People who build small assembly and test machines keep asking us for a ready-made linear axis: a closed module with a motor-driven carriage that they clamp into the machine, bolt their tool to and plug in. I'd like us to make one, about 1,500 a year. It needs 270 mm of travel at up to 1.13 m/s, and it gets mounted flat, on its side or upright. Upright it has to lift 25 kg and hold it when the power goes. It should push 390 N all day, 800 N for a fifth of the time (10 s at a go), and take 1,500 N pressing on the middle of the carriage.

Space is the usual complaint. With its motor it can be 580 mm long, 120 wide and 65 high above the mounting face. That face sits on a beam 40 mm thick. Behind the beam another 120 mm is free, and so is the space past its end. Stay under 7.5 kg, because some will ride on another axis. The machine's clamps hook into slots 4 mm high, centred 7.5 mm above the mounting face, on both long sides. Tools are held by M5 square nuts (DIN 562) in slots 20 mm apart, and located by 9 mm centring rings 40, 60 or 80 mm apart on the centre line. The servo drive is in the customer's cabinet: 3 x 400 V, 24 V for auxiliaries, 24 V PNP limit inputs. No homing run after power-up, please.

Dust and small chips will land on it, and service must be able to grease it without taking it apart. We're a milling and turning shop with no grinding or hardening. Two fitters will build these with hand tools, with no time to measure each one in.

---

**What sets the drive**

Upright is the hardest steady case. With 25 kg of payload and about 1 kg of carriage, gravity takes 26 × 9.81 = 255 N, two thirds of the 390 N I must give all day.

A toothed belt pulling the carriage is the simple way to reach 1.13 m/s. At 60 mm per turn, though, 390 N needs 390 × 0.06 / 2π = 3.7 N m, so a reducer or a much larger motor. A ball screw does the reduction itself. With a 5 mm lead it would turn at 13,560 rpm. With 20 mm it would need twice the torque of a 10 mm lead. At 10 mm it turns at 6,780 rpm, and at 85% efficiency 390 N takes 0.73 N m. A 58 mm servo motor gives that and runs to 9,000 rpm. 800 N takes 1.5 N m. A fifth of the time at that torque is 1.5 × √0.2 = 0.67 N m root mean square, if the rest of the cycle is nearly idle. I limit the drive to 2.11 N m, which is 1,127 N.

The screw is 12 mm, with a 10.2 mm root. Its longest free length is 391.5 mm, from the fixed bearing to the nut at the far end of travel. Treating both ends as plain supports, it whirls at π² × (d/4) × √(E/ρ) / L², about 8,100 rpm, so 6,780 is 84% of that and full speed needs a test. A matched pair of angular contact bearings, rated 6.1 kN axially, holds the drive end. Two small ball bearings float at the other end, so the screw can grow.

**Fitting it into 580 mm**

Frame and end blocks come to 460 + 2 × 32.5 = 525 mm. A motor in line adds 192 mm, which makes 717 before any coupling. The motor therefore folds back. Beside the frame it would break the 120 mm width, so it goes behind the beam, driven by a 1:1 belt. A 105-tooth belt of 3 mm pitch on two 36-tooth pulleys puts the shafts 103.5 mm apart. That leaves 53.5 mm between mounting face and motor, or 52 with the motor shifted fully up, for a 40 mm beam. A 30-tooth pulley would leave almost no metal between its tooth roots and the 25 mm recess for the clamping bush. Peak belt force is 2.11 / 0.0172 = 123 N. The bushes carry 8 and 9 N m.

Height settles the guides. A usual size 15 rail and block stand about 24 mm high. Miniature size 12 stands 13, and the plate's top ends up at 56 mm. Two rails 54 mm apart carry four blocks, each rated 2.84 kN. 1,500 N in the middle puts 375 N on each.

**Keeping chips out while the carriage gets out**

Bellows would fold to a stack of perhaps 45 mm at each end and break the length. Instead the carriage reaches its plate through two 10 mm gaps, right above the rails, so load goes straight down into the blocks. A fixed cover spans the middle. Each gap is shut by a polyurethane strip, 12 × 1 mm, clamped to both ends of the carriage. It turns round 10 mm rollers in the end blocks and returns through a tunnel under the rail. The moulded forks that hold the rollers have a curved floor, which leads a new strip's tip round. A strip can then be renewed with only the plate off.

Those tunnels are 13 × 3 mm and 460 long, and no cutter of ours reaches through them. The frame is therefore an extrusion in 6063. Its section of about 1,070 mm² weighs 1.3 kg; steel would weigh 3.8 and break the mass limit. Cover, carriage, plate, belt housing and duct are extruded too, then sawn and milled where they fit something. End blocks are milled from bar in two set-ups, small rings are turned, and the belt housing's lid and caps are laser-cut sheet. Rails, a rolled screw and bearings come in hardened and ready to fit.

**Lining up without measuring**

One rail is pressed against a milled shoulder. The other has 0.2 mm of side play. The carriage is run along and draws it parallel, and each screw is tightened right behind it. Dowels set the end blocks: the frame's holes hold a position of 0.05 from the rail seat, the bores of blocks and carriage 0.04. The second pin of each pair sits in a slot. The cover is 0.6 mm shorter than the frame, so the blocks bear on the frame alone.

**Stops, grease and wires**

At full speed the moving mass holds ½ × 26 × 1.13² = 17 J. With screw, pulleys and rotor I estimate 31 J. A polyurethane buffer at each end should take this in 12.5 mm, before the carriage's wings meet the block.

A grease nipple in each end of the plate feeds runner blocks and nut through ways in plate and carriage, with 1 mm holes to meter each block's share. The motor brings an absolute multi-turn encoder and a 24 V brake that closes without current. Two Hall sensors sit in a duct on one side and see a magnet through the frame wall, so no cable moves. Power and encoder plugs have different keys. The duct's lower flange is cut back to three lugs, which leaves the clamping slot free between them.

**Build and service**

Rails go in first, then the carriage with screw and nut, drive block, bearing and locknut, cover, far block, strips and plate. Belt housing and motor follow. The pulleys have flanges, so they go on together with the belt, and come off with it. The motor slides 1.5 mm either way to tension the belt. Lid, caps, duct and sensors come last.

**Against the brief**

The model that follows still lacks the stronger motor, stiffer cover and closer tolerances asked for here, and can't be released without them.

- Travel: met once the sensors are set. It is 310 mm from buffer to buffer. The sensors stand 20 mm before each end, 270 mm apart. They trip slightly early, so each must move out by that much. A frame of 420 mm would leave only 230, so it is 460 long.
- 1.13 m/s: to be tested, as its 6,780 rpm is 84% of the speed at which the screw whirls, over the usual 80%. If it fails, a thicker screw must go in.
- 25 kg upright: met if drag stays under 135 N, with 255 of 390 N used. With the payload's centre 100 mm off the plate, each runner block takes 245 × 135 / (2 × 65) = 254 N. Holding takes 0.41 N m and the brake gives 1.8. The belt lies between brake and screw, so a broken belt drops the load. The manual and a label on the frame's side, opposite the duct, say so, and require a latch or bolt in the machine that holds the load itself before anyone reaches under it. The buyer has yet to agree; if not, the screw needs its own brake.
- On its side: met, with 245 × 142 / (2 × 54) + 61 = 383 N on a block.
- 390 N: missed. It takes all of the motor's lasting torque, which leaves nothing for the drag of strips and wipers. At full speed the motor's torque curve counts too. A stronger, heavier motor must go in, chosen once the drag is measured.
- 800 N for a fifth of the time: missed while holding 25 kg upright. Even at low speed the rest of the cycle must stay under about 170 N, less drag. The new motor must last at √(0.2 × 1.5² + 0.8 × 0.73²) = 0.94 N m plus drag, so that 390 N can fill the rest of the cycle.
- 1,500 N: met, at 13% of each block's rating.
- Length 565 of 580, width 103 (107 over the sensor leads) of 120, height 56 of 65 mm: met. The belt housing has 11.5 mm of unused depth.
- Behind the beam: met, 100 of 120 mm, if the new motor keeps the 58 mm flange.
- Mass: about 6.6 kg by estimate, met as drawn. The stronger motor may add 0.9 kg.
- Clamp slots: met, 4 mm high at 7.5 mm, but under the duct a clamp must stay below 11 mm high. The buyer must confirm that, or the duct must change.
- Tool slots: met, 20 mm apart, 10 mm wide for 8 mm nuts. Supply and no homing: met, by 400 V motor, 24 V brake and absolute encoder.
- Centring holes: 40, 60 and 80 mm apart, but the plate's drawing still lacks their fit.
- Limit signals: 24 V PNP; switching across 7 mm is to be tested.
- Dust: to be tested. On both sides of each rib a 0.75 mm slit stays open, roofed only by the plate.
- Greasing: met through the plate. Of the four extra ports in the frame walls, two lie behind the duct.
- No grinding: met, hardened parts are bought. 1,500 a year by hand: not shown. Two fitters have about 2 hours for each, so a trial build must be timed.

Other weak spots: about 33 N at mid-length bends the cover onto the carriage, so it must be made stiffer. The walls over the roller pockets are down to 0.8 mm and need a closer tolerance than the general ±0.3. The screw may lie up to about 0.075 mm off the nut's path, by estimate, which the nut's maker must allow. The buffers squeeze to half their free length, which needs a crash test with the new motor, as its heavier rotor adds to the 31 J.

design.py (build123d, millimetres) builds the pieces and their assembly, and ends with product, the parts list, where each made piece names the folder of its shop programs. Its other words: bodies: what moves as one, the first standing still; joins: how the copies of a body hold; joints: a tree, each at 0 in the pose drawn; stops: copies that meet at the end of a range; couples: gears, screws, belts and cables; cables: drawn only; order: each copy with the way it comes from, and how far; show: about six seconds of the product at work; stands: false if it is held, hung or bolted down; mounted: what a wall, door or bench holds; in_place: wound, tied or threaded where it sits; carries: the load of its use; yearly: how many are made in a year; spec: the ratings, loads, sizes and flows of such a product; aside: pushed off its place meanwhile; drives: what moves each axis; tools: tool points with their payload; unit: two parts of one bought reducer or screw; tolerances: datums, sizes and fits that matter, by piece. Part 1 of 2:

FILE: design.py
"""Compact linear module, 90 wide, with ball screw, belt side drive, servo motor and sensor duct.

Module coordinates: X along the travel from the frame's middle, Y across, Z up from the base."""
import math

from build123d import *


# Axis
TRAVEL = 310  # from buffer to buffer; 270 between the limit sensors
LEAD = 10
CARRIAGE_AT = 40  # from mid-travel
AXIS_Z = 21  # the screw above the base
TRACK_Y = 27  # rails, ribs and strips from the centre plane
SPEED = 1130  # mm/s
MOTOR_TORQUE, DRIVE_TORQUE, EFFICIENCY = 0.73, 2.11, 0.85  # N m lasting; N m at most; belt and screw together
SHORT_THRUST = 800

# Materials
PROFILE, BAR, SHEET_METAL = "aluminium 6063-T6", "aluminium 6061-T6", "aluminium 5052-H32"
TURNING_STEEL, PLATE_STEEL = "free-cutting steel 11SMnPb30", "structural steel S355"
ACETAL, NYLON, RUBBER, POLYURETHANE = "acetal (POM)", "PA6-GF30", "rubber NBR", "TPU"

# Shop standards
PITCH = {2.5: 0.45, 3: 0.5, 4: 0.7}  # ISO 261 coarse threads
CORE = {2.5: 2.05, 3: 2.5, 4: 3.3}
CLEAR = {2.5: 2.9, 3: 3.4, 4: 4.5}  # ISO 273 medium
FINE = 1  # pitch of the fine threads
RUN_OUT = 1.5  # drilled below a tapped length
LEAD_IN = 0.3
SLIP, PRESS = 0.02, 0.02  # play of a locating fit; a dowel's hole under its size
DIE_R = 0.4  # corners of extrusions
STOCK = 0.3  # left on extrusions where they are milled
SHEET = 1

# Frame
FRAME_L, FRAME_W, FRAME_H = 460, 90, 40
WALL_Y = 41  # inner face of the side wall
FLOOR_Z, FLOOR_Y = 4, 6  # trough under the screw
SEAT_Z, LEDGE_Z = 9.5, 12  # rail seat and its shoulder
RAIL_FLOAT = 0.2  # the second rail is aligned to the first
SOFFIT_Z, SOFFIT_Y = 31.5, 34.5  # underside of the top land
GAP_W = 10
GROOVE_SUNK = 3
GROOVE_DEPTH, GROOVE_H, GROOVE_LIP = 1.5, 1.3, 1.6  # guides a strip
TUNNEL_W, TUNNEL_H, TUNNEL_Z = 13, 3, 3.5  # a strip returns under each rail
FOOT_SLOT_Z, FOOT_SLOT_W, FOOT_SLOT_LIP = 7.5, 4, 1.4  # takes the clamps that hold the module down
NUT_SLOT_W, NUT_SLOT_DEPTH = 5.8, 3.7  # for DIN 562 M3 square nuts
TOP_SLOT_Z, TOP_SLOT_W, TOP_SLOT_DEPTH = 37, 2.5, 2.5
PORT_X, PORT_Z, PORT_D = 32.5, 26, 8  # grease ports
PLUG_HEAD_D, PLUG_HEAD_H, PLUG_L = 11, 1, 3.5  # the head stands on the wall, and a blade lifts it
END_SCREW_Y, END_SCREW_Z, END_SCREW_L, END_THREAD = 38.5, (4.5, 35.5), 35, 11
DOWEL_D, DOWEL_L, DOWEL_IN = 3, 12, 7  # ISO 2338
DOWEL_Y, DOWEL_Z = 15.5, 4.5

# Cover
COVER_L = FRAME_L - 0.6  # sawn within 0.3, it stays clear of both end blocks
COVER_T = 2.2
COVER_PIN_Y, COVER_PIN_Z, COVER_RIB_W, COVER_RIB_Z = 16, 36, 6, 33

# Size 12 miniature ball rail and runner block
RAIL_L, RAIL_W, RAIL_H, RAIL_WAIST = FRAME_L - 2, 12, 8, 10
RAIL_PITCH, RAIL_HOLES, RAIL_SINK = 25, 18, 4.5
RUNNER_L, RUNNER_STEEL_L, RUNNER_W, RUNNER_H, RUNNER_GAP = 34.7, 21.7, 27, 13, 3
RUNNER_X, RUNNER_HOLES, RUNNER_THREAD = 32.5, (15, 20), 3.5
RUNNER_CAP_L, RUNNER_DUCT = 5.5, 1.2  # grease enters an end cap from above and runs to both ball tracks
RUNNER_PORT = (RUNNER_STEEL_L + RUNNER_CAP_L) / 2

# Carriage, heights from the screw's axis
CARRIAGE_L, CARRIAGE_W = 100, 80
HORN_L, HORN_GAP = 12.5, 40  # the wings run on beside the buffers: they carry the strips' ends, and are the solid stop
HORN_X = CARRIAGE_L / 2 + HORN_L
WING_LOW = SEAT_Z + RUNNER_H - AXIS_Z
WING_T, WING_GRIP, WING_POCKET_W = 8, 5, 6
KEEL_Y = TRACK_Y - RUNNER_W / 2
KEEL_LOW, KEEL_FLAT, CROWN_TOP, CROWN_FLAT = -14, 6, 15.5, 7.5
RIB_W, RIB_TOP = 8.5, 20
SCREW_WAY_D = 16
GALLERY_Z, GALLERY_D = PORT_Z - AXIS_Z, 3  # grease runs along both wings
CROSS_WAY_D, CROSS_WAY_END, FEED_D = 3, 8.5, 2
OUTLET_D = 1  # meters the grease to each runner block
SIDE_NIPPLE_D, SIDE_NIPPLE_L = 4, 5
RIB_THREAD, CLAMP_THREAD = 9.5, 5
MAGNET_D, MAGNET_H, MAGNET_POCKET_D = 5, 3, 5.1
NUT_KEY_X = 15  # set screw into the nut's keyway

# Ball screw 12 x 10 and its cylindrical nut
SCREW_D, SCREW_ROOT_D, GROOVE_R, STARTS = 12, 10.2, 1.1, 2
NUT_D, NUT_L, NUT_KEYWAY_W, NUT_KEYWAY_DEPTH, NUT_INLET_D = 22, 38, 4.1, 1.5, 2
NUT_RING_M, RING_NOSE, THREAD_EDGE = 24, 2, 0.6
NUT_RING_L = CARRIAGE_L / 2 - NUT_L
NUT_RING = (NUT_RING_M, 14, NUT_RING_L, NUT_D - 0.5)  # thread, bore, length and nose
PIN_HOLE_D, PIN_HOLE_DEPTH, PIN_HOLES = 2, 3, 4  # for a face spanner
JOURNAL_D, JOURNAL_OUT = 8, 25
JOURNAL_KEY, JOURNAL_KEY_DEPTH = 4, 5  # a hexagon key holds the screw while locknut and bush are tightened
FIXED_BEARING = (10, 26, 16)  # a matched pair of size 7000
FLOATING_BEARING = (8, 16, 5)  # two of size 688
LOCKNUT_D, LOCKNUT_H = 18, 8
TAIL_L, CLIP_GROOVE_D, CLIP_GROOVE_W, CLIP_T = 13, 7.6, 0.9, 0.8  # DIN 471

# Connection plate, heights from its underside
PLATE_L, PLATE_W, PLATE_T, PLATE_EDGE = 125, 90, 15, 0.4
# The T-slots take flat slot-6 nuts, up to 9.5 wide and 2.5 thick under the lips, and DIN 562 M5 square nuts
T_SLOT_PITCH, T_SLOTS, T_SLOT_MOUTH, T_SLOT_W, T_SLOT_LIP, T_SLOT_DEPTH, T_SLOT_SLOPE = 20, 4, 6, 10, 3, 7, 1.5
SIDE_SLOT_Z, SIDE_SLOT_MOUTH, SIDE_SLOT_W, SIDE_SLOT_LIP, SIDE_SLOT_DEPTH = 5.5, 5, 7.6, 2, 5
PLATE_SCREW_X, PLATE_SINK_D, PLATE_GRIP = (19, 46), 8, 4
PLATE_PIN_X, PLATE_PIN_D = 32.5, 4
PLATE_PIN_L, PLATE_PIN_IN, PLATE_PIN_HOLE, PLATE_SLOT_DEPTH = 12, 7, 10, 6  # ISO 2338
CENTRING_X, CENTRING_D, CENTRING_DEPTH, CENTRING_EDGE = (20, 30, 40), 9, 2.1, 0.2  # for 9 mm centring rings
GREASE_X, GREASE_Y, GREASE_PLUG_SUNK = 38, 20, 2
PORT_THREAD, CROSS_THREAD = 7.5, 5.5
NIPPLE_M, NIPPLE_AF, NIPPLE_H, NIPPLE_THREAD = 8, 9, 3, 6  # DIN 3405 A
NIPPLE_WAY_D, NIPPLE_WAY_L, PLATE_WAY_END = 4, 27, 1.4
O_RING_BORE, O_RING_CORD, O_RING_SEAT_D, O_RING_SEAT = 2, 1, 4.2, 0.8

# End blocks, lengths outward from the frame
BLOCK_W, BLOCK_H = 89, 39
BLOCK_L, BLOCK_STEP, BLOCK_SEAT = 32.5, 30, 25.5
PAD_W = 46
NOTCH_Y, NOTCH_H, NOTCH_R = 33, 8, 4
RECESS_D = 32
FACE_HOLES, FACE_THREAD = (33, 23), 9
# A buffer of 90 Shore A takes 31 J, the whole axis at full speed and payload, before the horns meet the block
BUFFER_D, BUFFER_BORE, BUFFER_SEAT_D, BUFFER_IN, BUFFER_LEAD_IN = 26, 17, 25.4, 4, 0.6
BUFFER_L = BUFFER_IN + (FRAME_L - TRAVEL - CARRIAGE_L) / 2
BEARING_AT, FLOATING_DEPTH = 6.5, 22
BEARING_RING_M, BEARING_RING_L = 28, 7.5
BEARING_RING = (BEARING_RING_M, 19.5, BEARING_RING_L, FIXED_BEARING[1] - 0.5)  # thread, bore, length and nose
BLOCK_PIN_DEPTH, PIN_SLOT = 6.5, 0.6  # the second pin of a pair sits in a slot

# Sealing strips and their rollers
STRIP_W, STRIP_T = 12, 1
STRIP_Z = FRAME_H - GROOVE_SUNK - GROOVE_H / 2
LOOP_Z = (STRIP_Z + TUNNEL_Z) / 2
ROLLER_D, ROLLER_BORE, ROLLER_AT = 10, 3.1, 5.7
ROLLER_SPAN = STRIP_Z - TUNNEL_Z - STRIP_T - ROLLER_D
ROLLER_PIN_L = 16  # ISO 2338
POCKET_W, POCKET_H, POCKET_DEPTH, POCKET_R = 16.6, 37.2, 15, 2.2
FORK_PLAY, FORK_GAP, FORK_WEB, FORK_BEVEL, FORK_FILLET, FORK_DRAFT = 0.3, 12.4, 2.5, 4.5, 0.6, 0.5
FORK_W, FORK_L, FORK_DEPTH = POCKET_W - FORK_PLAY, POCKET_H - FORK_PLAY, POCKET_DEPTH - FORK_PLAY
ROLLER_Z = FORK_DEPTH - ROLLER_AT  # above the fork's back
GUIDE_R, GUIDE_DRAFT, GUIDE_LEAD_IN = ROLLER_Z - FORK_WEB, 1, 0.4  # the fork's floor leads a strip's tip round both rollers
STEP_TOP = STRIP_Z - STRIP_T / 2 - AXIS_Z  # a strip's end lies on this step of the rib
CLAMP_AT, CLAMP_GAP, CLAMP_END = 7, 0.3, 11.5  # clamp screw and both ends of the clamp from the rib's end
STRIP_TAKE_UP, STRIP_SLOT_W, STRIP_TIP = 1.5, 3.2, 1.5  # each end shifts either way to take up the slack

# Belt side drive, depths outward from the drive face
HOUSING_L, HOUSING_W, HOUSING_DEPTH, HOUSING_TOP, HOUSING_BEVEL = 177, 64.5, 36.5, 27, 3
HOUSING_BASE, HOUSING_ROOM = 5, 52
HOUSING_SINK_D, HOUSING_GRIP = 8, 2.8
LID_L, LID_SKIRT, LID_R, LID_PLAY = HOUSING_L - 0.4, 13, 1, 0.4
LID_SCREW_Y, LID_SCREW_PITCH, LID_THREAD = 28.2, 150, 6.5
CAP_W, CAP_DEPTH, CAP_BEVEL, CAP_R, CAP_SCREW_AT, CAP_SCREW_Y = 61.5, 37, 3.5, 1.5, 23, 28.2
SPIGOT_D, SPIGOT_L, SPIGOT_BORE, CENTRING_RING_T = 26, 4, 20, 2.3
CENTRES, TENSION = 103.5, 1.5  # shaft to shaft, and the motor's shift each way
PILOT_SLOT_W = 40.1  # for the motor's pilot
NUT_BAR_L, NUT_BAR_W, NUT_BAR_T, NUT_BAR_R, NUT_BAR_RELIEF = 60, 6.6, 4, 1, 20  # bridges two of the motor screws' slots
BELT_PITCH, BELT_W, BELT_BACK, BELT_LAND = 3, 15, 0.8, 0.38  # HTD 3M
TEETH, PULLEY_FACE, PULLEY_BORE, PULLEY_AT = 36, 16.5, 14, 5.5
PITCH_R = TEETH * BELT_PITCH / (2 * math.pi)
TOOTH_R, TOOTH_DEPTH, TOOTH_TIP_R = 0.95, 1.28, 0.25  # HTD 3M groove
FLANGE_D, FLANGE_BORE, FLANGE_SEAT_D, BEAD_H, BEAD_OVER, BEAD_BORE = 38, 27.2, 27, 0.5, 0.6, 25
PULLEY_L = PULLEY_FACE + 2 * (SHEET + BEAD_H)
BUSH_L, BUSH_FLANGE_D, BUSH_FLANGE_T, BUSH_PCD, BUSH_SCREWS = 11, 23, 3, 18, 4  # sunk in the pulley, it lies wholly on the motor's shaft
BUSH_AT = PULLEY_AT + BEAD_H
SPACER_D, SPACER_PLAY = 12, 0.1  # sets a pulley off its shaft's shoulder
JOURNAL_SHOULDER = BLOCK_L - BEARING_AT - FIXED_BEARING[2] - LOCKNUT_H - FINE  # under the drive face

# Servo motor, 58 mm flange
MOTOR_W, MOTOR_L, MOTOR_FLANGE_T, MOTOR_CAP_L = 58, 192, 7, 40
MOTOR_PILOT_D, MOTOR_PILOT_H, MOTOR_PCD, SHAFT_D, SHAFT_L = 40, 2.5, 63, 9, 20
MOTOR_BOLTS = MOTOR_PCD * math.cos(math.radians(45))
MOTOR_SPACER, SCREW_SPACER = (SHAFT_D, BUSH_AT), (JOURNAL_D, BUSH_AT + JOURNAL_SHOULDER)  # shaft and length
SOCKET_PITCH, SOCKET_AT, SOCKET_H, SOCKET_L, SOCKET_M = 28, 165, 16, 26, 17  # M17 angled sockets
MOTOR_PLUG_L, MOTOR_PLUG_ON, POWER_CABLE_D, ENCODER_CABLE_D = 48, 7, 10, 8
INSERT_D, CONTACT_PCD, CONTACT_L, KEY_W, KEY_H = 14, 8, 5, 1.5, 1
POWER_CODING, ENCODER_CODING = ((90,), 6, 1), ((210, 330), 8, 0.6)  # angles of the keys, contacts and their diameter: neither plug enters the other's socket

# Sensor duct, from the side wall
DUCT_L, DUCT_H, DUCT_FLANGE_T, DUCT_Z = 455, 12, 3, (11.5, 32)
DUCT_WALL, DUCT_MOUTH, DUCT_LOW, DUCT_TONGUE = 1.5, 6.5, 3.5, (2, TOP_SLOT_W - 0.4)
DUCT_SCREW_PITCH, DUCT_SCREWS = 200, 3
PLUG_ROOM_D, PLUG_ROOM_DEPTH = 12, 2  # clears the side plugs' heads
LUG_L, LUG_T, WINDOW_TOP, WINDOW_R = 16, 2.8, 11, 6  # between its lugs the foot slot is free for clamps
SENSOR_X, SENSOR_Z = TRAVEL / 2 - 2 * LEAD, 25  # set two leads before each buffer; this takes what is left after braking
SENSOR_L, SENSOR_W, SENSOR_T, SENSOR_LEAD_D, SENSOR_PLUG_L = 28, 10.5, 8.5, 3, 32
HOLDER_X, HOLDER_T, HOLDER_TIGHT, HOLDER_BEVEL, HOLDER_NOTCH, LEAD_Z = (70, -75, -160), 5, 0.4, 1, 2.6, 17

# Warning label, on the side wall without the duct
LABEL_L, LABEL_H, LABEL_T = 80, 20, 0.3
LABEL_X, LABEL_Z = 100, (FOOT_SLOT_Z + TOP_SLOT_Z) / 2

LOW = (Align.CENTER, Align.CENTER, Align.MIN)
HIGH = (Align.CENTER, Align.CENTER, Align.MAX)
SIDES = (1, -1)


def grid(pitch_a, pitch_b, count_a=2, count_b=2):
    return [((i - (count_a - 1) / 2) * pitch_a, (k - (count_b - 1) / 2) * pitch_b) for i in range(count_a) for k in range(count_b)]


# Hole patterns
RAIL_SCREWS = grid(RAIL_PITCH, 2 * TRACK_Y, RAIL_HOLES)
RUNNERS = grid(2 * RUNNER_X, 2 * TRACK_Y)
RUNNER_SCREWS = [(x + a, y + b) for x, y in RUNNERS for a, b in grid(*RUNNER_HOLES)]
PLATE_SCREWS = [spot for x in PLATE_SCREW_X for spot in grid(2 * x, 2 * TRACK_Y)]
PLATE_PINS = [(s * PLATE_PIN_X, TRACK_Y) for s in SIDES]
GREASE_FEEDS = grid(2 * GREASE_X, 2 * TRACK_Y)
GREASE_OUTLETS = grid(2 * (RUNNER_X - RUNNER_PORT), 2 * TRACK_Y)
GALLERY_ENDS = grid(2 * HORN_X, 2 * TRACK_Y)
CROSS_WAY_ENDS = grid(2 * GREASE_X, PLATE_W - 2 * SIDE_SLOT_DEPTH)
CLAMP_SCREWS = grid(CARRIAGE_L + 2 * CLAMP_AT, 2 * TRACK_Y)
GREASE_PORTS = [(s * GREASE_X, GREASE_Y) for s in SIDES]
SLOT_MIDDLES = grid(0, T_SLOT_PITCH, 1, T_SLOTS)
CENTRING_HOLES = [(s * x, 0) for s in SIDES for x in CENTRING_X] + SLOT_MIDDLES
END_SCREWS = [(s * END_SCREW_Y, z - AXIS_Z) for s in SIDES for z in END_SCREW_Z]
DOWELS = [(s * DOWEL_Y, DOWEL_Z - AXIS_Z) for s in SIDES]
COVER_PINS = [(s * COVER_PIN_Y, COVER_PIN_Z - AXIS_Z) for s in SIDES]
POCKETS = [(s * TRACK_Y, LOOP_Z - AXIS_Z) for s in SIDES]
FACE_SCREWS = grid(*FACE_HOLES)
MOTOR_SCREWS = [(a, b - CENTRES) for a, b in grid(MOTOR_BOLTS, MOTOR_BOLTS)]
NUT_BAR_HOLES = grid(0, MOTOR_BOLTS, 1, 2)
LID_SCREWS = grid(2 * LID_SCREW_Y, LID_SCREW_PITCH)
CAP_SCREWS = [(s * CAP_SCREW_Y, CAP_SCREW_AT) for s in SIDES]
DUCT_SCREW_X = [x for x, _ in grid(DUCT_SCREW_PITCH, 0, DUCT_SCREWS, 1)]
WINDOW_X = [x for x, _ in grid(DUCT_SCREW_PITCH, 0, DUCT_SCREWS - 1, 1)]
ROUND_SEATS, SLOT_SEATS = zip(DOWELS, COVER_PINS)
BLOCK_MID = FRAME_H / 2 - AXIS_Z
HOUSING_MID = HOUSING_TOP - HOUSING_L / 2


# Features that many pieces share
def both_halves(half):
    """The outline whose right half is given from the bottom up."""
    return half + [(-a, b) for a, b in reversed(half)]


def face_at(origin, outward, x_dir=None):
    """The place of a hole or screw in a face: its z axis points out of the metal."""
    return Plane(origin, x_dir=x_dir, z_dir=outward).location


def hole(d, depth, lead_in=0):
    Cylinder(d / 2, depth, align=HIGH, mode=Mode.SUBTRACT)
    if lead_in:
        Cone(d / 2, d / 2 + lead_in, lead_in, align=HIGH, mode=Mode.SUBTRACT)


def tapped_hole(m, depth):
    hole(m, depth)
    hole(CORE[m], depth + RUN_OUT)


def pin_slot(spots, d, depth):
    """For the second pin of a pair; it runs along X, up from the underside at z = 0."""
    for width, deep, taper in ((d + SLIP, depth, 0), (d + SLIP + 2 * LEAD_IN, LEAD_IN, 45)):
        with BuildSketch() as slot:
            with Locations(list(spots)):
                SlotCenterToCenter(PIN_SLOT, width)
        extrude(slot.sketch, deep, taper=taper, mode=Mode.SUBTRACT)


def turned(outline):
    """Revolves an outline of (radius, height) about Z."""
    with BuildSketch(Plane.XZ) as section:
        with BuildLine():
            Polyline(outline, close=True)
        make_face()
    revolve(section.sketch, Axis.Z)


# Extruded sections, as they leave the die
def frame_section():
    side, gap = FRAME_W / 2, TRACK_Y + GAP_W / 2
    seat, shoulder = SEAT_Z + STOCK, TRACK_Y + RAIL_W / 2 - STOCK
    lip = STRIP_Z - GROOVE_H / 2 - GROOVE_LIP
    with BuildSketch() as section:
        Polygon(both_halves([(side, 0), (side, FRAME_H), (gap, FRAME_H), (gap, lip), (SOFFIT_Y, SOFFIT_Z), (WALL_Y, SOFFIT_Z),
                             (WALL_Y, LEDGE_Z), (shoulder, LEDGE_Z), (shoulder, seat), (FLOOR_Y + seat - FLOOR_Z, seat), (FLOOR_Y, FLOOR_Z)]), align=None)
        for s in SIDES:
            with Locations((s * gap, STRIP_Z)):
                Rectangle(2 * GROOVE_DEPTH, GROOVE_H, mode=Mode.SUBTRACT)
            with Locations((s * TRACK_Y, TUNNEL_Z)):
                Rectangle(TUNNEL_W, TUNNEL_H, mode=Mode.SUBTRACT)
            with Locations((s * side, TOP_SLOT_Z)):
                Rectangle(2 * TOP_SLOT_DEPTH, TOP_SLOT_W, mode=Mode.SUBTRACT)
            with Locations((s * side, FOOT_SLOT_Z)):
                Rectangle(2 * NUT_SLOT_DEPTH, FOOT_SLOT_W, mode=Mode.SUBTRACT)
            with Locations((s * (side - (NUT_SLOT_DEPTH + FOOT_SLOT_LIP) / 2), FOOT_SLOT_Z)):
                Rectangle(NUT_SLOT_DEPTH - FOOT_SLOT_LIP, NUT_SLOT_W, mode=Mode.SUBTRACT)
        fillet(section.vertices(), DIE_R)
    return section.sketch


def cover_section():
    edge, under = TRACK_Y - GAP_W / 2, FRAME_H - COVER_T
    inner, outer = COVER_PIN_Y - COVER_RIB_W / 2, COVER_PIN_Y + COVER_RIB_W / 2
    with BuildSketch() as section:
        Polygon(both_halves([(inner - under + COVER_RIB_Z, under), (inner, COVER_RIB_Z), (outer, COVER_RIB_Z),
                             (edge, STRIP_Z - GROOVE_H / 2 - GROOVE_LIP), (edge, FRAME_H)]), align=None)
        with Locations((edge, STRIP_Z), (-edge, STRIP_Z)):
            Rectangle(2 * GROOVE_DEPTH, GROOVE_H, mode=Mode.SUBTRACT)
        fillet(section.vertices(), DIE_R)
    return section.sketch


def carriage_section():
    keel, low, high = KEEL_Y + STOCK, WING_LOW - STOCK, WING_LOW + WING_T
    inner, outer, top = TRACK_Y - RIB_W / 2, TRACK_Y + RIB_W / 2, RIB_TOP + STOCK
    with BuildSketch() as section:
        Polygon(both_halves([(KEEL_FLAT, KEEL_LOW), (keel, KEEL_LOW + keel - KEEL_FLAT), (keel, low), (CARRIAGE_W / 2, low), (CARRIAGE_W / 2, high), (outer, high),
                             (outer, top), (inner, top), (inner, high), (CROWN_FLAT + CROWN_TOP - high, high), (CROWN_FLAT, CROWN_TOP)]), align=None)
        fillet(section.vertices(), DIE_R)
        Circle(SCREW_WAY_D / 2, mode=Mode.SUBTRACT)
        with Locations((TRACK_Y, GALLERY_Z), (-TRACK_Y, GALLERY_Z)):
            Circle(GALLERY_D / 2, mode=Mode.SUBTRACT)
    return section.sketch


def plate_section():
    mouth, wide = T_SLOT_MOUTH / 2, T_SLOT_W / 2
    with BuildSketch() as section:
        with Locations((0, PLATE_T / 2)):
            Rectangle(PLATE_W, PLATE_T + 2 * STOCK)
        with Locations([(y, PLATE_T) for _, y in SLOT_MIDDLES]):
            Polygon(both_halves([(mouth, -T_SLOT_DEPTH), (wide, T_SLOT_SLOPE - T_SLOT_DEPTH), (wide, -T_SLOT_LIP), (mouth, -T_SLOT_LIP), (mouth, 2 * STOCK)]), align=None, mode=Mode.SUBTRACT)
        for s in SIDES:
            with Locations((s * PLATE_W / 2, SIDE_SLOT_Z)):
                Rectangle(2 * SIDE_SLOT_DEPTH, SIDE_SLOT_MOUTH, mode=Mode.SUBTRACT)
            with Locations((s * (PLATE_W - SIDE_SLOT_DEPTH - SIDE_SLOT_LIP) / 2, SIDE_SLOT_Z)):
                Rectangle(SIDE_SLOT_DEPTH - SIDE_SLOT_LIP, SIDE_SLOT_W, mode=Mode.SUBTRACT)
        fillet(section.vertices(), 0.6)
    return section.sketch


def housing_section():
    side, room, step = HOUSING_W / 2, HOUSING_ROOM / 2, HOUSING_DEPTH + SHEET - LID_SKIRT - LID_PLAY
    rebate = side - SHEET - LID_PLAY
    with BuildSketch() as section:
        Polygon(both_halves([(side - HOUSING_BEVEL - STOCK, -STOCK), (side, HOUSING_BEVEL), (side, step), (rebate, step), (rebate, HOUSING_DEPTH - LID_R),
                             (rebate - LID_R, HOUSING_DEPTH), (room, HOUSING_DEPTH), (room, HOUSING_BASE)]), align=None)
        fillet(section.vertices(), DIE_R)
    return section.sketch


def duct_section():
    """Height above the side wall, against height above the base."""
    low, high = DUCT_Z
    reach, thick = DUCT_TONGUE
    with BuildSketch() as section:
        Polygon((0, DUCT_LOW), (LUG_T, DUCT_LOW), (LUG_T, low), (DUCT_H, low), (DUCT_H, high), (DUCT_FLANGE_T, high), (DUCT_FLANGE_T, TOP_SLOT_Z + thick / 2),
                (-reach, TOP_SLOT_Z + thick / 2), (-reach, TOP_SLOT_Z - thick / 2), (0, TOP_SLOT_Z - thick / 2), align=None)
        with Locations((DUCT_H / 2, (low + high) / 2)):
            Rectangle(DUCT_H - 2 * DUCT_WALL, high - low - 2 * DUCT_WALL, mode=Mode.SUBTRACT)
        with Locations((DUCT_H, SENSOR_Z)):
            Rectangle(DUCT_H, DUCT_MOUTH, mode=Mode.SUBTRACT)
        fillet(section.vertices(), DIE_R)
    return section.sketch


def pulley_section():
    tip = PITCH_R - BELT_LAND
    with BuildSketch() as section:
        Circle(tip)
        with PolarLocations(tip - TOOTH_DEPTH + TOOTH_R, TEETH):
            Circle(TOOTH_R, mode=Mode.SUBTRACT)
            Rectangle(TOOTH_DEPTH, 2 * TOOTH_R, align=(Align.MIN, Align.CENTER), mode=Mode.SUBTRACT)
        fillet([v for v in section.vertices() if math.hypot(v.X, v.Y) > tip - 0.01], TOOTH_TIP_R)
    return section.sketch


# Pieces that are made
def make_frame():
    with BuildPart() as frame:
        extrude(Plane.YZ * frame_section(), FRAME_L / 2, both=True)
        with Locations((0, -RAIL_FLOAT / 2, SEAT_Z)):  # rail seats
            Box(FRAME_L, 2 * TRACK_Y + RAIL_W + RAIL_FLOAT, LEDGE_Z - SEAT_Z, align=LOW, mode=Mode.SUBTRACT)
        with Locations([(x, y, SEAT_Z) for x, y in RAIL_SCREWS]):
            hole(3, SEAT_Z - TUNNEL_Z)
        with Locations([face_at((x, y, PORT_Z), (0, y, 0)) for x, y in grid(2 * PORT_X, FRAME_W)]):
            hole(PORT_D, FRAME_W / 2 - WALL_Y)
        with Locations([face_at((s * FRAME_L / 2, y, AXIS_Z + z), (s, 0, 0)) for s in SIDES for y, z in END_SCREWS]):
            tapped_hole(4, END_THREAD)
        with Locations([face_at((s * FRAME_L / 2, y, AXIS_Z + z), (s, 0, 0)) for s in SIDES for y, z in DOWELS]):
            hole(DOWEL_D - PRESS, DOWEL_IN + 1, LEAD_IN)
    return frame.part


def make_cover():
    with BuildPart() as cover:
        extrude(Plane.YZ * cover_section(), COVER_L / 2, both=True)
        with Locations([face_at((s * COVER_L / 2, y, AXIS_Z + z), (s, 0, 0)) for s in SIDES for y, z in COVER_PINS]):
            hole(DOWEL_D - PRESS, DOWEL_IN + 1, LEAD_IN)
    return cover.part


def end_block():
    """What both end blocks share; the origin is on the screw's axis, in the face that meets the frame."""
    slope = BLOCK_L - BLOCK_STEP
    with BuildPart() as block:
        with BuildSketch(Plane.XZ.offset(-BLOCK_MID)):
            Polygon(both_halves([(BLOCK_W / 2, 0), (BLOCK_W / 2, BLOCK_STEP), (PAD_W / 2 + slope, BLOCK_STEP), (PAD_W / 2, BLOCK_L)]), align=None)
        extrude(amount=BLOCK_H / 2, both=True)
        with BuildSketch(Plane.XY.offset(BLOCK_SEAT)):  # seats of the screw heads
            with Locations([(x, y + BLOCK_MID) for x, y in grid(BLOCK_W, BLOCK_H)]):
                RectangleRounded(BLOCK_W - 2 * NOTCH_Y, 2 * NOTCH_H, NOTCH_R)
        extrude(amount=BLOCK_L, mode=Mode.SUBTRACT)
        with BuildSketch():  # rooms for the strip rollers
            with Locations(POCKETS):
                RectangleRounded(POCKET_W, POCKET_H, POCKET_R)
        extrude(amount=POCKET_DEPTH, mode=Mode.SUBTRACT)
        with Locations([(x, y, BLOCK_SEAT) for x, y in END_SCREWS]):
            hole(CLEAR[4], BLOCK_SEAT)
        with Locations([face_at((x, y, 0), (0, 0, -1)) for x, y in ROUND_SEATS]):
            hole(DOWEL_D + SLIP, BLOCK_PIN_DEPTH, LEAD_IN)
        pin_slot(SLOT_SEATS, DOWEL_D, BLOCK_PIN_DEPTH)
        with Locations(face_at((0, 0, 0), (0, 0, -1))):
            hole(BUFFER_SEAT_D, BUFFER_IN, BUFFER_LEAD_IN)
    return block.part


def make_drive_block():
    _, outer, width = FIXED_BEARING
    with BuildPart() as block:
        add(end_block())
        with Locations((0, 0, BLOCK_L)):
            hole(RECESS_D, BLOCK_L - BLOCK_STEP, LEAD_IN)
            hole(BEARING_RING_M, BLOCK_L - BEARING_AT - width - FINE)
            hole(BEARING_RING_M - FINE, BLOCK_L - BEARING_AT - width + FINE)
            hole(BUFFER_BORE, BLOCK_L)
            with Locations(FACE_SCREWS):
                tapped_hole(4, FACE_THREAD)
        with Locations((0, 0, BEARING_AT + width - FINE)):
            hole(outer, width - FINE, LEAD_IN)
    return block.part


def make_far_block():
    with BuildPart() as block:
        add(end_block())
        with Locations(face_at((0, 0, BUFFER_IN), (0, 0, -1))):
            hole(FLOATING_BEARING[1] + SLIP, FLOATING_DEPTH - BUFFER_IN, LEAD_IN)
    return block.part


def cross_way_depth(x):
    """One pair of cross ways ends in the galleries; the other goes on to the nut's groove, which meters its share from each side."""
    return CARRIAGE_W / 2 - (CROSS_WAY_END if x > 0 else TRACK_Y)


def make_carriage():
    with BuildPart() as carriage:
        extrude(Plane.YZ * carriage_section(), HORN_X, both=True)
        split(bisect_by=Plane.XY.offset(RIB_TOP), keep=Keep.BOTTOM)
        with Locations([(s * (HORN_X - HORN_L / 2), 0) for s in SIDES]):
            Box(HORN_L, HORN_GAP, 2 * RIB_TOP, mode=Mode.SUBTRACT)  # room for a buffer
            with Locations((0, 0, STEP_TOP)):
                Box(HORN_L, CARRIAGE_W, RIB_TOP, align=LOW, mode=Mode.SUBTRACT)
        with Locations([(x, y, STEP_TOP) for x, y in CLAMP_SCREWS]):
            tapped_hole(3, CLAMP_THREAD)
        with Locations([(0, s * TRACK_Y, WING_LOW) for s in SIDES]):  # seats of the runner blocks
            Box(2 * HORN_X, RUNNER_W, RUNNER_H, align=HIGH, mode=Mode.SUBTRACT)
        with BuildSketch(Plane.XY.offset(WING_LOW + WING_GRIP)):
            with Locations([spot for spot in RUNNER_SCREWS if abs(spot[1]) < TRACK_Y]):
                Circle(WING_POCKET_W / 2)
            for x, y in [spot for spot in RUNNER_SCREWS if abs(spot[1]) > TRACK_Y]:
                SlotCenterPoint((x, math.copysign(CARRIAGE_W / 2, y)), (x, y), WING_POCKET_W)
        extrude(amount=WING_T - WING_GRIP + STOCK, mode=Mode.SUBTRACT)
        with Locations([(x, y, WING_LOW + WING_GRIP) for x, y in RUNNER_SCREWS]):
            hole(CLEAR[3], WING_GRIP)
        with Locations((0, 0, RIB_TOP)):
            with Locations(PLATE_SCREWS):
                tapped_hole(4, RIB_THREAD)
            with Locations(PLATE_PINS):
                hole(PLATE_PIN_D - PRESS, PLATE_PIN_IN + 1, LEAD_IN)
            with Locations(GREASE_FEEDS):
                hole(FEED_D, RIB_TOP - GALLERY_Z)
        with Locations([face_at((x, y, WING_LOW), (0, 0, -1)) for x, y in GREASE_OUTLETS]):
            hole(OUTLET_D, GALLERY_Z - WING_LOW)
        for x, y in grid(2 * PORT_X, CARRIAGE_W):
            with Locations(face_at((x, y, GALLERY_Z), (0, y, 0))):
                hole(SIDE_NIPPLE_D, SIDE_NIPPLE_L + 1, LEAD_IN)
                hole(CROSS_WAY_D, cross_way_depth(x))
        with Locations(face_at((0, CARRIAGE_W / 2, GALLERY_Z), (0, 1, 0))):
            hole(MAGNET_POCKET_D, MAGNET_H)
        with Locations([face_at((x, y, GALLERY_Z), (x, 0, 0)) for x, y in GALLERY_ENDS]):
            tapped_hole(4, CROSS_THREAD)
        with Locations(face_at((CARRIAGE_L / 2, 0, 0), (1, 0, 0))):
            hole(NUT_RING_M, NUT_RING_L - FINE)
            hole(NUT_RING_M - FINE, NUT_RING_L + FINE)
        with Locations(face_at((NUT_L - FINE, 0, 0), (1, 0, 0))):
            hole(NUT_D, NUT_L - FINE, LEAD_IN)
        with Locations((NUT_KEY_X, 0, CROWN_TOP)):
            hole(4, CROWN_TOP)
    return carriage.part


def make_plate():
    with BuildPart() as plate:
        extrude(Plane.YZ * plate_section(), PLATE_L / 2, both=True)
        split(bisect_by=Plane.XY)
        split(bisect_by=Plane.XY.offset(PLATE_T), keep=Keep.BOTTOM)
        with BuildSketch(Plane.XZ):  # broken edges at both ends
            with Locations([(s * PLATE_L / 2, PLATE_T) for s in SIDES]):
                RegularPolygon(PLATE_EDGE, 4)
        extrude(amount=PLATE_W / 2, both=True, mode=Mode.SUBTRACT)
        with Locations((0, 0, PLATE_T)):
            with Locations(PLATE_SCREWS):
                hole(PLATE_SINK_D, PLATE_T - PLATE_GRIP)
                hole(CLEAR[4], PLATE_T)
            with Locations(CENTRING_HOLES):
                hole(CENTRING_D, CENTRING_DEPTH, CENTRING_EDGE)
            with Locations(GREASE_PORTS):
                hole(4, PORT_THREAD, LEAD_IN)
                hole(CORE[4], PORT_THREAD + RUN_OUT)
        with Locations([face_at((x, y, 0), (0, 0, -1)) for x, y in PLATE_PINS]):
            hole(PLATE_PIN_D + SLIP, PLATE_PIN_HOLE)
        with Locations(face_at((*PLATE_PINS[0], 0), (0, 0, -1))):
            hole(PLATE_PIN_D + SLIP, PLATE_PIN_HOLE, LEAD_IN)
        pin_slot(PLATE_PINS[1:], PLATE_PIN_D, PLATE_SLOT_DEPTH)
        with Locations([face_at((x, y, 0), (0, 0, -1)) for x, y in GREASE_FEEDS]):
            hole(O_RING_SEAT_D, O_RING_SEAT)
            hole(FEED_D, SIDE_SLOT_Z)
        with Locations([face_at((x, y, SIDE_SLOT_Z), (0, y, 0)) for x, y in CROSS_WAY_ENDS]):  # from each nipple to both ribs
            hole(4, CROSS_THREAD)
            hole(CORE[4], PLATE_W / 2 - SIDE_SLOT_DEPTH - PLATE_WAY_END)
        with Locations([face_at((s * PLATE_L / 2, 0, SIDE_SLOT_Z), (s, 0, 0)) for s in SIDES]):
            hole(NIPPLE_M, NIPPLE_THREAD + FINE)
            hole(NIPPLE_M - FINE, NIPPLE_THREAD + 3 * FINE)
            hole(NIPPLE_WAY_D, NIPPLE_WAY_L)
    return plate.part


def pin_circle(m, bore):
    return (bore + m - FINE) / 4


def threaded_ring(m, bore, length, nose_d):
    """Its nose stands on z = 0 and bears on what it holds."""
    edge = THREAD_EDGE
    with BuildPart() as ring:
        turned([(bore / 2, 0), (nose_d / 2, 0), (nose_d / 2, RING_NOSE), (m / 2 - edge, RING_NOSE), (m / 2, RING_NOSE + edge),
                (m / 2, length - edge), (m / 2 - edge, length), (bore / 2, length)])
        with Locations((0, 0, length)):
            with PolarLocations(pin_circle(m, bore), PIN_HOLES):
                hole(PIN_HOLE_D, PIN_HOLE_DEPTH)
    return ring.part


def make_nut_ring():
    return threaded_ring(*NUT_RING)


def make_bearing_ring():
    return threaded_ring(*BEARING_RING)


def make_centring_ring():
    """Its shoulder lies on z = 0, against the belt housing."""
    big, small, thick = (RECESS_D - SLIP) / 2, (SPIGOT_D - SLIP) / 2, CENTRING_RING_T
    with BuildPart() as ring:
        turned([(SPIGOT_BORE / 2, -thick), (big - LEAD_IN, -thick), (big, LEAD_IN - thick), (big, 0), (small, 0),
                (small, SPIGOT_L - LEAD_IN), (small - LEAD_IN, SPIGOT_L), (SPIGOT_BORE / 2, SPIGOT_L)])
    return ring.part


def make_buffer():
    with BuildPart() as buffer:
        with BuildSketch():
            Circle(BUFFER_D / 2)
            Circle(BUFFER_BORE / 2, mode=Mode.SUBTRACT)
        extrude(amount=BUFFER_L)
    return buffer.part


def fork_outside():
    """Its back lies on z = 0; it widens toward its mouth."""
    with BuildPart() as outside:
        with BuildSketch(Plane.XY.offset(FORK_DEPTH)):
            RectangleRounded(FORK_W, FORK_L, POCKET_R)
        extrude(amount=-FORK_DEPTH, taper=FORK_DRAFT)
        with BuildSketch(Plane.YZ):
            with Locations([(s * FORK_L / 2, 0) for s in SIDES]):
                RegularPolygon(FORK_BEVEL, 4)
        extrude(amount=FORK_W, both=True, mode=Mode.SUBTRACT)
    return outside.part


def fork_room():
    """Between the cheeks: a floor that curves round both rollers, and ends level with the tunnel's."""
    slope, deep = math.tan(math.radians(GUIDE_DRAFT)), FORK_DEPTH - FORK_WEB
    floor = ROLLER_SPAN / 2 + GUIDE_R * (1 - slope)
    mouth = floor + deep * slope
    with BuildPart() as room:
        with BuildSketch(Plane.YZ) as guide:
            Polygon(both_halves([(floor, FORK_WEB), (mouth, FORK_DEPTH - GUIDE_LEAD_IN), (mouth + GUIDE_LEAD_IN, FORK_DEPTH)]), align=None)
            fillet(guide.vertices().group_by(Axis.Y)[0], GUIDE_R)
        extrude(amount=FORK_W, both=True)
        with BuildSketch(Plane.XZ):
            Polygon(both_halves([(FORK_GAP / 2, FORK_WEB), (FORK_GAP / 2 + deep * math.tan(math.radians(FORK_DRAFT)), FORK_DEPTH)]), align=None)
        extrude(amount=FORK_L, both=True, mode=Mode.INTERSECT)
        fillet([edge for edge in room.edges() if abs(edge.center().X) > FORK_GAP / 4 and edge.center().Z < FORK_DEPTH - GUIDE_LEAD_IN], FORK_FILLET)
    return room.part


def make_roller_fork():
    """It lies in its pocket, and the strip draws its mouth against the frame's end."""
    with BuildPart() as fork:
        add(fork_outside())
        add(fork_room(), mode=Mode.SUBTRACT)
        with Locations([face_at((FORK_W / 2, s * ROLLER_SPAN / 2, ROLLER_Z), (1, 0, 0)) for s in SIDES]):
            hole(DOWEL_D - PRESS, FORK_W)
    return fork.part


def make_roller():
    with BuildPart() as roller:
        Cylinder(ROLLER_D / 2, STRIP_W)
        chamfer(roller.edges().filter_by(GeomType.CIRCLE), LEAD_IN)
        Hole(ROLLER_BORE / 2)
    return roller.part


def make_strip_clamp():
    """The origin is under its screw; the rib's end keeps it from turning."""
    with BuildPart() as clamp:
        with BuildSketch():
            with Locations((CLAMP_GAP - CLAMP_AT, 0)):
                Rectangle(CLAMP_END - CLAMP_GAP, RIB_W, align=(Align.MIN, Align.CENTER))
            Circle(CLEAR[3] / 2, mode=Mode.SUBTRACT)
        extrude(amount=SHEET)
    return clamp.part


def make_belt_housing():
    """The origin is on the screw's axis, in the face that meets the drive block."""
    with BuildPart() as housing:
        extrude(Plane.XZ.offset(-HOUSING_MID) * housing_section(), HOUSING_L / 2, both=True)
        split(bisect_by=Plane.XY)
        with Locations(face_at((0, 0, 0), (0, 0, -1))):
            hole(SPIGOT_D, HOUSING_BASE, LEAD_IN)
        with Locations([(x, y, HOUSING_BASE) for x, y in FACE_SCREWS]):
            hole(HOUSING_SINK_D, HOUSING_BASE - HOUSING_GRIP)
            hole(CLEAR[4], HOUSING_BASE)
        with BuildSketch():  # the motor shifts in these to tension the belt
            with Locations((0, -CENTRES)):
                SlotCenterToCenter(2 * TENSION, PILOT_SLOT_W, rotation=90)
            with Locations(MOTOR_SCREWS):
                SlotCenterToCenter(2 * TENSION, CLEAR[4], rotation=90)
        extrude(amount=HOUSING_BASE, mode=Mode.SUBTRACT)
        with Locations([(x, HOUSING_MID + y, HOUSING_DEPTH) for x, y in LID_SCREWS]):
            tapped_hole(2.5, LID_THREAD)
        with Locations([face_at((x, HOUSING_MID + s * HOUSING_L / 2, z), (0, s, 0)) for s in SIDES for x, z in CAP_SCREWS]):
            tapped_hole(2.5, LID_THREAD)
    return housing.part


def make_nut_bar():
    """Its -X side is relieved for the motor's pulley."""
    with BuildPart() as bar:
        with BuildSketch():
            RectangleRounded(NUT_BAR_W, NUT_BAR_L, NUT_BAR_R)
            with Locations((-MOTOR_BOLTS / 2, 0)):
                Circle(NUT_BAR_RELIEF, mode=Mode.SUBTRACT)
        extrude(amount=NUT_BAR_T)
        with Locations([(x, y, NUT_BAR_T) for x, y in NUT_BAR_HOLES]):
            hole(4, NUT_BAR_T)
    return bar.part


def make_housing_lid():
    """A shallow channel; its outer face lies on z = 0."""
    with BuildPart() as lid:
        with BuildSketch(Plane.XZ) as section:
            Rectangle(HOUSING_W, LID_SKIRT, align=(Align.CENTER, Align.MIN))
            fillet(section.vertices().group_by(Axis.Y)[0], LID_R + SHEET)
            with Locations((0, SHEET)):
                RectangleRounded(HOUSING_W - 2 * SHEET, 2 * LID_SKIRT, LID_R, align=(Align.CENTER, Align.MIN), mode=Mode.SUBTRACT)
        extrude(amount=LID_L / 2, both=True)
        with Locations([(x, y, SHEET) for x, y in LID_SCREWS]):
            hole(CLEAR[2.5], SHEET)
    return lid.part


def make_housing_cap():
    near = HOUSING_DEPTH + SHEET - CAP_DEPTH
    with BuildPart() as cap:
        with BuildSketch() as flat:
            with Locations((0, near)):
                Rectangle(CAP_W, CAP_DEPTH, align=(Align.CENTER, Align.MIN))
            chamfer(flat.vertices().group_by(Axis.Y)[0], CAP_BEVEL)
            fillet(flat.vertices().group_by(Axis.Y)[-1], CAP_R)
            with Locations(CAP_SCREWS):
                Circle(CLEAR[2.5] / 2, mode=Mode.SUBTRACT)
        extrude(amount=SHEET)
    return cap.part


def pulley(bead_h, bead_over):
    """The toothed wheel with a seat and a rim for a flange at each end, and a recess for the bush's flange."""
    seat, shoulder = FLANGE_SEAT_D / 2, PULLEY_FACE / 2 + SHEET
    with BuildPart() as wheel:
        extrude(pulley_section(), PULLEY_FACE / 2, both=True)
        Cylinder(seat, 2 * shoulder)
        with BuildSketch(Plane.XY.offset(shoulder)):
            Circle(seat + bead_over)
            Circle(BEAD_BORE / 2, mode=Mode.SUBTRACT)
        rim = extrude(amount=bead_h)
        mirror(rim, Plane.XY)
        with Locations((0, 0, shoulder)):
            hole(BEAD_BORE, 2 * shoulder - BUSH_L)
        Hole(PULLEY_BORE / 2)
        chamfer(wheel.edges().filter_by(GeomType.CIRCLE).filter_by(lambda e: abs(e.radius - PULLEY_BORE / 2) < 0.01), LEAD_IN)
    return wheel.part


def make_pulley():
    """With both rims rolled over its flanges."""
    return pulley(BEAD_H, BEAD_OVER)


def make_pulley_flange():
    with BuildPart() as flange:
        with BuildSketch():
            Circle(FLANGE_D / 2)
            Circle(FLANGE_BORE / 2, mode=Mode.SUBTRACT)
        extrude(amount=SHEET)
    return flange.part


def spacer(shaft_d, length):
    with BuildPart() as ring:
        Cylinder(SPACER_D / 2, length, align=LOW)
        chamfer(ring.edges().filter_by(GeomType.CIRCLE), LEAD_IN)
        Hole((shaft_d + SPACER_PLAY) / 2)
    return ring.part


def make_screw_spacer():
    return spacer(*SCREW_SPACER)


def make_motor_spacer():
    return spacer(*MOTOR_SPACER)


def make_duct():
    with BuildPart() as duct:
        extrude(Plane.YZ * duct_section(), DUCT_L / 2, both=True)
        with BuildSketch(Plane.XZ):
            with Locations([(x, WINDOW_TOP) for x in WINDOW_X]):
                RectangleRounded(DUCT_SCREW_PITCH - LUG_L, 2 * WINDOW_TOP, WINDOW_R, align=(Align.CENTER, Align.MAX))
        extrude(amount=-DUCT_H, mode=Mode.SUBTRACT)
        with Locations([face_at((x, LUG_T, FOOT_SLOT_Z), (0, 1, 0)) for x in DUCT_SCREW_X]):
            hole(CLEAR[3], LUG_T)
        with Locations([face_at((s * PORT_X, 0, PORT_Z), (0, -1, 0)) for s in SIDES]):
            hole(PLUG_ROOM_D, PLUG_ROOM_DEPTH)
    return duct.part

def make_cable_holder():
    """Wedges in the duct and pinches both leads; X is the height above the base, and Y = 0 the middle of the duct."""
    (low, high), inset = DUCT_Z, DUCT_WALL - HOLDER_TIGHT
    with BuildPart() as holder:
        with BuildSketch() as flat:
            with Locations(((low + high) / 2, 0)):
                Rectangle(high - low - 2 * inset, DUCT_H - 2 * inset)
            chamfer(flat.vertices(), HOLDER_BEVEL)
            for z in (LEAD_Z, SENSOR_Z):
                SlotCenterPoint((z, -DUCT_H / 2), (z, 0), HOLDER_NOTCH, mode=Mode.SUBTRACT)
        extrude(amount=HOLDER_T)
    return holder.part


# Units that are bought
def rail_bar(length, play):
    w, waist, h = RAIL_W / 2 + play, RAIL_WAIST / 2 + play, RAIL_H
    with BuildPart() as bar:
        with BuildSketch(Plane.YZ):
            Polygon(both_halves([(w - 0.3, 0), (w, 0.3), (w, 0.45 * h), (waist, 0.58 * h), (waist, 0.68 * h), (w, 0.8 * h), (w, h - 0.4 + play), (w - 0.4, h + play)]), align=None)
        extrude(amount=length / 2, both=True)
    return bar.part


def make_rail():
    with BuildPart() as rail:
        add(rail_bar(RAIL_L, 0))
        with BuildSketch():  # lead-ins for the runner blocks
            with Locations(grid(RAIL_L, RAIL_W)):
                RegularPolygon(0.6, 4)
        extrude(amount=RAIL_H, mode=Mode.SUBTRACT)
        with Locations((0, 0, RAIL_H)):
            with GridLocations(RAIL_PITCH, 0, RAIL_HOLES, 1):
                CounterBoreHole(1.75, 3, RAIL_SINK)
    return rail.part


def make_runner_block():
    """The grease port is in the end cap on its +X side."""
    high = RUNNER_H - RUNNER_GAP
    with BuildPart() as block:
        with Locations((0, 0, RUNNER_GAP)):
            Box(RUNNER_STEEL_L, RUNNER_W, high, align=LOW)
            chamfer(block.edges().filter_by(Axis.X).group_by(Axis.Z)[-1], LEAD_IN)
            Box(RUNNER_STEEL_L + 2 * RUNNER_CAP_L, RUNNER_W - 0.8, high - 0.5, align=LOW)  # end caps with the ball returns
            Box(RUNNER_L, RUNNER_W - 2, high - 1, align=LOW)  # wipers
            with Locations((RUNNER_PORT, 0)):
                Box(RUNNER_CAP_L, RUNNER_CAP_L, high, align=LOW)
        add(rail_bar(RUNNER_L, 0.02), mode=Mode.SUBTRACT)
        with BuildSketch(Plane.YZ.offset(RUNNER_PORT)):  # grease duct, over the rail and into the track in each flank
            with Locations((0, RAIL_H - 0.3)):
                Rectangle(RAIL_W + 2 + 2 * RUNNER_DUCT, 4 + 2 * RUNNER_DUCT)
                Rectangle(RAIL_W + 2, 4, mode=Mode.SUBTRACT)
        extrude(amount=RUNNER_DUCT / 2, both=True, mode=Mode.SUBTRACT)
        with Locations((0, 0, RUNNER_H)):
            with Locations((RUNNER_PORT, 0)):
                hole(O_RING_SEAT_D, O_RING_SEAT)
                hole(RUNNER_DUCT + 0.3, 2.7)
            with GridLocations(*RUNNER_HOLES, 2, 2):
                hole(3, RUNNER_THREAD)
    return block.part


def ball_thread(turns):
    """The rolled length of the screw, one lead after another."""
    track = SCREW_ROOT_D / 2 + GROOVE_R
    with BuildPart() as groove:
        with BuildLine() as path:
            Helix(LEAD, LEAD, track)
        with BuildSketch(Plane.XZ):
            with Locations((track, 0)):
                Circle(GROOVE_R)
        sweep(path=path.wire(), is_frenet=True)
    with BuildPart() as lead:
        Cylinder(SCREW_D / 2, LEAD, align=LOW)
        with Locations([(0, 0, k * LEAD / STARTS) for k in range(-STARTS, STARTS)]):
            add(groove.part, rotation=(0, 0, 45), mode=Mode.SUBTRACT)
    first, *rest = [Pos(0, 0, k * LEAD) * lead.part.solid() for k in range(turns)]
    return first.fuse(*rest, glue=True)


def make_ball_screw():
    """Its shoulder for the fixed bearing lies on z = 0, the drive journal below. The grooves run out through both shoulders."""
    seat, _, width = FIXED_BEARING
    tail, journal, thread = FLOATING_BEARING[0] / 2, JOURNAL_D / 2, FRAME_L + 2 * BEARING_AT
    step, end, clip = -width - LOCKNUT_H - FINE, BEARING_AT - BLOCK_L - JOURNAL_OUT, thread + 2 * FLOATING_BEARING[2]
    with BuildPart() as screw:
        add(ball_thread(math.ceil(thread / LEAD)))
        split(bisect_by=Plane.XY.offset(thread), keep=Keep.BOTTOM)
        turned([(0, end), (journal - 0.5, end), (journal, end + 0.5), (journal, step), (seat / 2 - 0.5, step), (seat / 2, step + 0.5), (seat / 2, 0), (0, 0)])
        turned([(0, thread), (tail, thread), (tail, clip), (CLIP_GROOVE_D / 2, clip), (CLIP_GROOVE_D / 2, clip + CLIP_GROOVE_W), (tail, clip + CLIP_GROOVE_W),
                (tail, thread + TAIL_L - 0.5), (tail - 0.5, thread + TAIL_L), (0, thread + TAIL_L)])
        with BuildSketch(Plane.XY.offset(end)) as key:
            RegularPolygon(JOURNAL_KEY / 2, 6, major_radius=False)
        extrude(key.sketch, JOURNAL_KEY_DEPTH, mode=Mode.SUBTRACT)
    return screw.part


def make_ball_nut():
    r, bore, wiper = NUT_D / 2 - 0.01, SCREW_D / 2 + 0.05, SCREW_D / 2 + 2.5
    with BuildPart() as nut:
        turned([(wiper, 0), (r - 0.5, 0), (r, 0.5), (r, PORT_X - 1.5), (r - 1, PORT_X - 1), (r - 1, PORT_X + 1), (r, PORT_X + 1.5), (r, NUT_L - 0.5), (r - 0.5, NUT_L),
                (wiper, NUT_L), (wiper, NUT_L - 0.5), (bore, NUT_L - 0.5), (bore, 0.5), (wiper, 0.5)])
        with BuildSketch(Plane((0, NUT_D / 2, NUT_KEY_X), x_dir=(0, 0, 1), z_dir=(0, 1, 0))):
            SlotOverall(10, NUT_KEYWAY_W)
        extrude(amount=-NUT_KEYWAY_DEPTH, mode=Mode.SUBTRACT)
        with Locations(face_at((0, -NUT_D / 2, PORT_X), (0, -1, 0))):  # from the grease groove to the balls, equally far from both cross ways
            hole(NUT_INLET_D, NUT_D / 2)
    return nut.part


def inner_ring(bore, outside, width):
    r = bore / 2 + 0.16 * (outside - bore)
    with BuildPart() as ring:
        turned([(bore / 2, 0), (r, 0), (r, width), (bore / 2, width)])
    return ring.part


def outer_ring(bore, outside, width):
    """With the balls and seals that it holds."""
    r, lip, land = outside / 2, bore / 2 + 0.16 * (outside - bore) + 0.25, outside / 2 - 0.15 * (outside - bore)
    with BuildPart() as ring:
        turned([(land, 0), (r - 0.3, 0), (r, 0.3), (r, width - 0.3), (r - 0.3, width), (land, width), (land, width - 0.5), (lip, width - 0.5), (lip, 0.5), (land, 0.5)])
    return ring.part


def make_fixed_bearing_inner():
    return inner_ring(*FIXED_BEARING)


def make_fixed_bearing_outer():
    return outer_ring(*FIXED_BEARING)


def make_floating_bearing_inner():
    return inner_ring(*FLOATING_BEARING)


def make_floating_bearing_outer():
    return outer_ring(*FLOATING_BEARING)


def make_locknut():
    bore, r = FIXED_BEARING[0] / 2, LOCKNUT_D / 2
    with BuildPart() as nut:
        turned([(bore, 0), (r - 2, 0), (r, 1), (r, LOCKNUT_H), (bore, LOCKNUT_H)])
        with PolarLocations(r, 4):
            Box(4, 3, LOCKNUT_H, align=LOW, mode=Mode.SUBTRACT)
    return nut.part


def make_circlip():
    inner = CLIP_GROOVE_D / 2
    with BuildPart() as ring:
        with BuildSketch():
            with Locations((0, 0.3)):
                Circle(inner + 1.2)
            with Locations((0, -inner)):
                RectangleRounded(6.6, 5.2, 1)  # lugs
            Circle(inner, mode=Mode.SUBTRACT)
            Rectangle(1.8, 4 * inner, align=(Align.CENTER, Align.MAX), mode=Mode.SUBTRACT)
            with Locations((-2.1, -inner - 1.4), (2.1, -inner - 1.4)):
                Circle(0.6, mode=Mode.SUBTRACT)
        extrude(amount=CLIP_T)
    return ring.part


def make_strip():
    """From one end of the carriage round four rollers to the other; each end is tapered to thread it, and slotted for the clamp screw."""
    turn, inside = FRAME_L / 2 + ROLLER_AT + ROLLER_D / 2, STRIP_Z - TUNNEL_Z - STRIP_T
    with BuildPart() as strip:
        with BuildSketch(Plane.XZ):
            with Locations((0, LOOP_Z)):
                RectangleRounded(2 * (turn + STRIP_T), inside + 2 * STRIP_T, ROLLER_D / 2 + STRIP_T)
                RectangleRounded(2 * turn, inside, ROLLER_D / 2, mode=Mode.SUBTRACT)
            with Locations((CARRIAGE_AT, STRIP_Z)):
                Rectangle(CARRIAGE_L + 2 * STRIP_TAKE_UP, 2 * STRIP_T, mode=Mode.SUBTRACT)
        extrude(amount=STRIP_W / 2, both=True)
        with BuildSketch(Plane.XY.offset(STRIP_Z)):
            with Locations([(CARRIAGE_AT + s * (CARRIAGE_L / 2 + CLAMP_AT), 0) for s in SIDES]):
                SlotCenterToCenter(2 * STRIP_TAKE_UP, STRIP_SLOT_W)
            with Locations([(CARRIAGE_AT + x, y) for x, y in grid(CARRIAGE_L + 2 * STRIP_TAKE_UP, STRIP_W)]):
                RegularPolygon(STRIP_TIP, 4)
        extrude(amount=STRIP_T, both=True, mode=Mode.SUBTRACT)
    return strip.part


def along_belt(s, h):
    """The point s along the pitch line, from the side of the screw's pulley, and h outside it."""
    half = CENTRES + math.pi * PITCH_R
    way, s = (1, s) if s < half else (-1, s - half)
    angle = max(s - CENTRES, 0) / PITCH_R
    return way * (PITCH_R + h) * math.cos(angle), way * (CENTRES / 2 - min(s, CENTRES) - (PITCH_R + h) * math.sin(angle)) - CENTRES / 2


def make_belt():
    flank = [(0.3, 1.15), (0.65, 0.9), (0.85, 0.5), (1, 0)]  # half a tooth: along the belt, depth below the land
    tooth = [(-along, depth) for along, depth in reversed(flank)] + flank
    count = round(2 * CENTRES / BELT_PITCH) + TEETH
    with BuildPart() as belt:
        with BuildSketch():
            with Locations((0, -CENTRES / 2)):
                SlotCenterToCenter(CENTRES, 2 * (PITCH_R + BELT_BACK), rotation=90)
            Polygon([along_belt((k + 0.5) * BELT_PITCH + along, -BELT_LAND - depth) for k in range(count) for along, depth in tooth][::-1], align=None, mode=Mode.SUBTRACT)
        extrude(amount=BELT_W / 2, both=True)
    return belt.part


def locking_bush(bore):
    """Its screws draw two cones together, so that it swells into the hub and shrinks onto the shaft."""
    with BuildPart() as bush:
        Cylinder(PULLEY_BORE / 2 + 0.01, BUSH_L, align=LOW)
        with Locations((0, 0, BUSH_L)):
            Cylinder(BUSH_FLANGE_D / 2, BUSH_FLANGE_T, align=LOW)
        Hole(bore / 2 - 0.01)
        Box(BUSH_FLANGE_D, 0.8, BUSH_L + BUSH_FLANGE_T, align=(Align.MIN, Align.CENTER, Align.MIN), mode=Mode.SUBTRACT)
        with BuildSketch(Plane.XY.offset(BUSH_L + BUSH_FLANGE_T)):  # heads of its M2.5 screws
            with PolarLocations(BUSH_PCD / 2, BUSH_SCREWS, 45):
                Circle(2.25)
                RegularPolygon(1, 6, major_radius=False, mode=Mode.SUBTRACT)
        extrude(amount=2.5)
    return bush.part


def make_screw_bush():
    return locking_bush(JOURNAL_D)


def make_motor_bush():
    return locking_bush(SHAFT_D)


def coding(keys, contacts, contact_d, play):
    """The keys and contacts of an M17 socket, seen along its axis."""
    with BuildSketch() as pattern:
        with PolarLocations(CONTACT_PCD / 2, contacts, 90):
            Circle((contact_d + play) / 2)
        for angle in keys:
            with PolarLocations(INSERT_D / 2, 1, angle):
                Rectangle(2 * KEY_H + play, KEY_W + play)
    return pattern.sketch
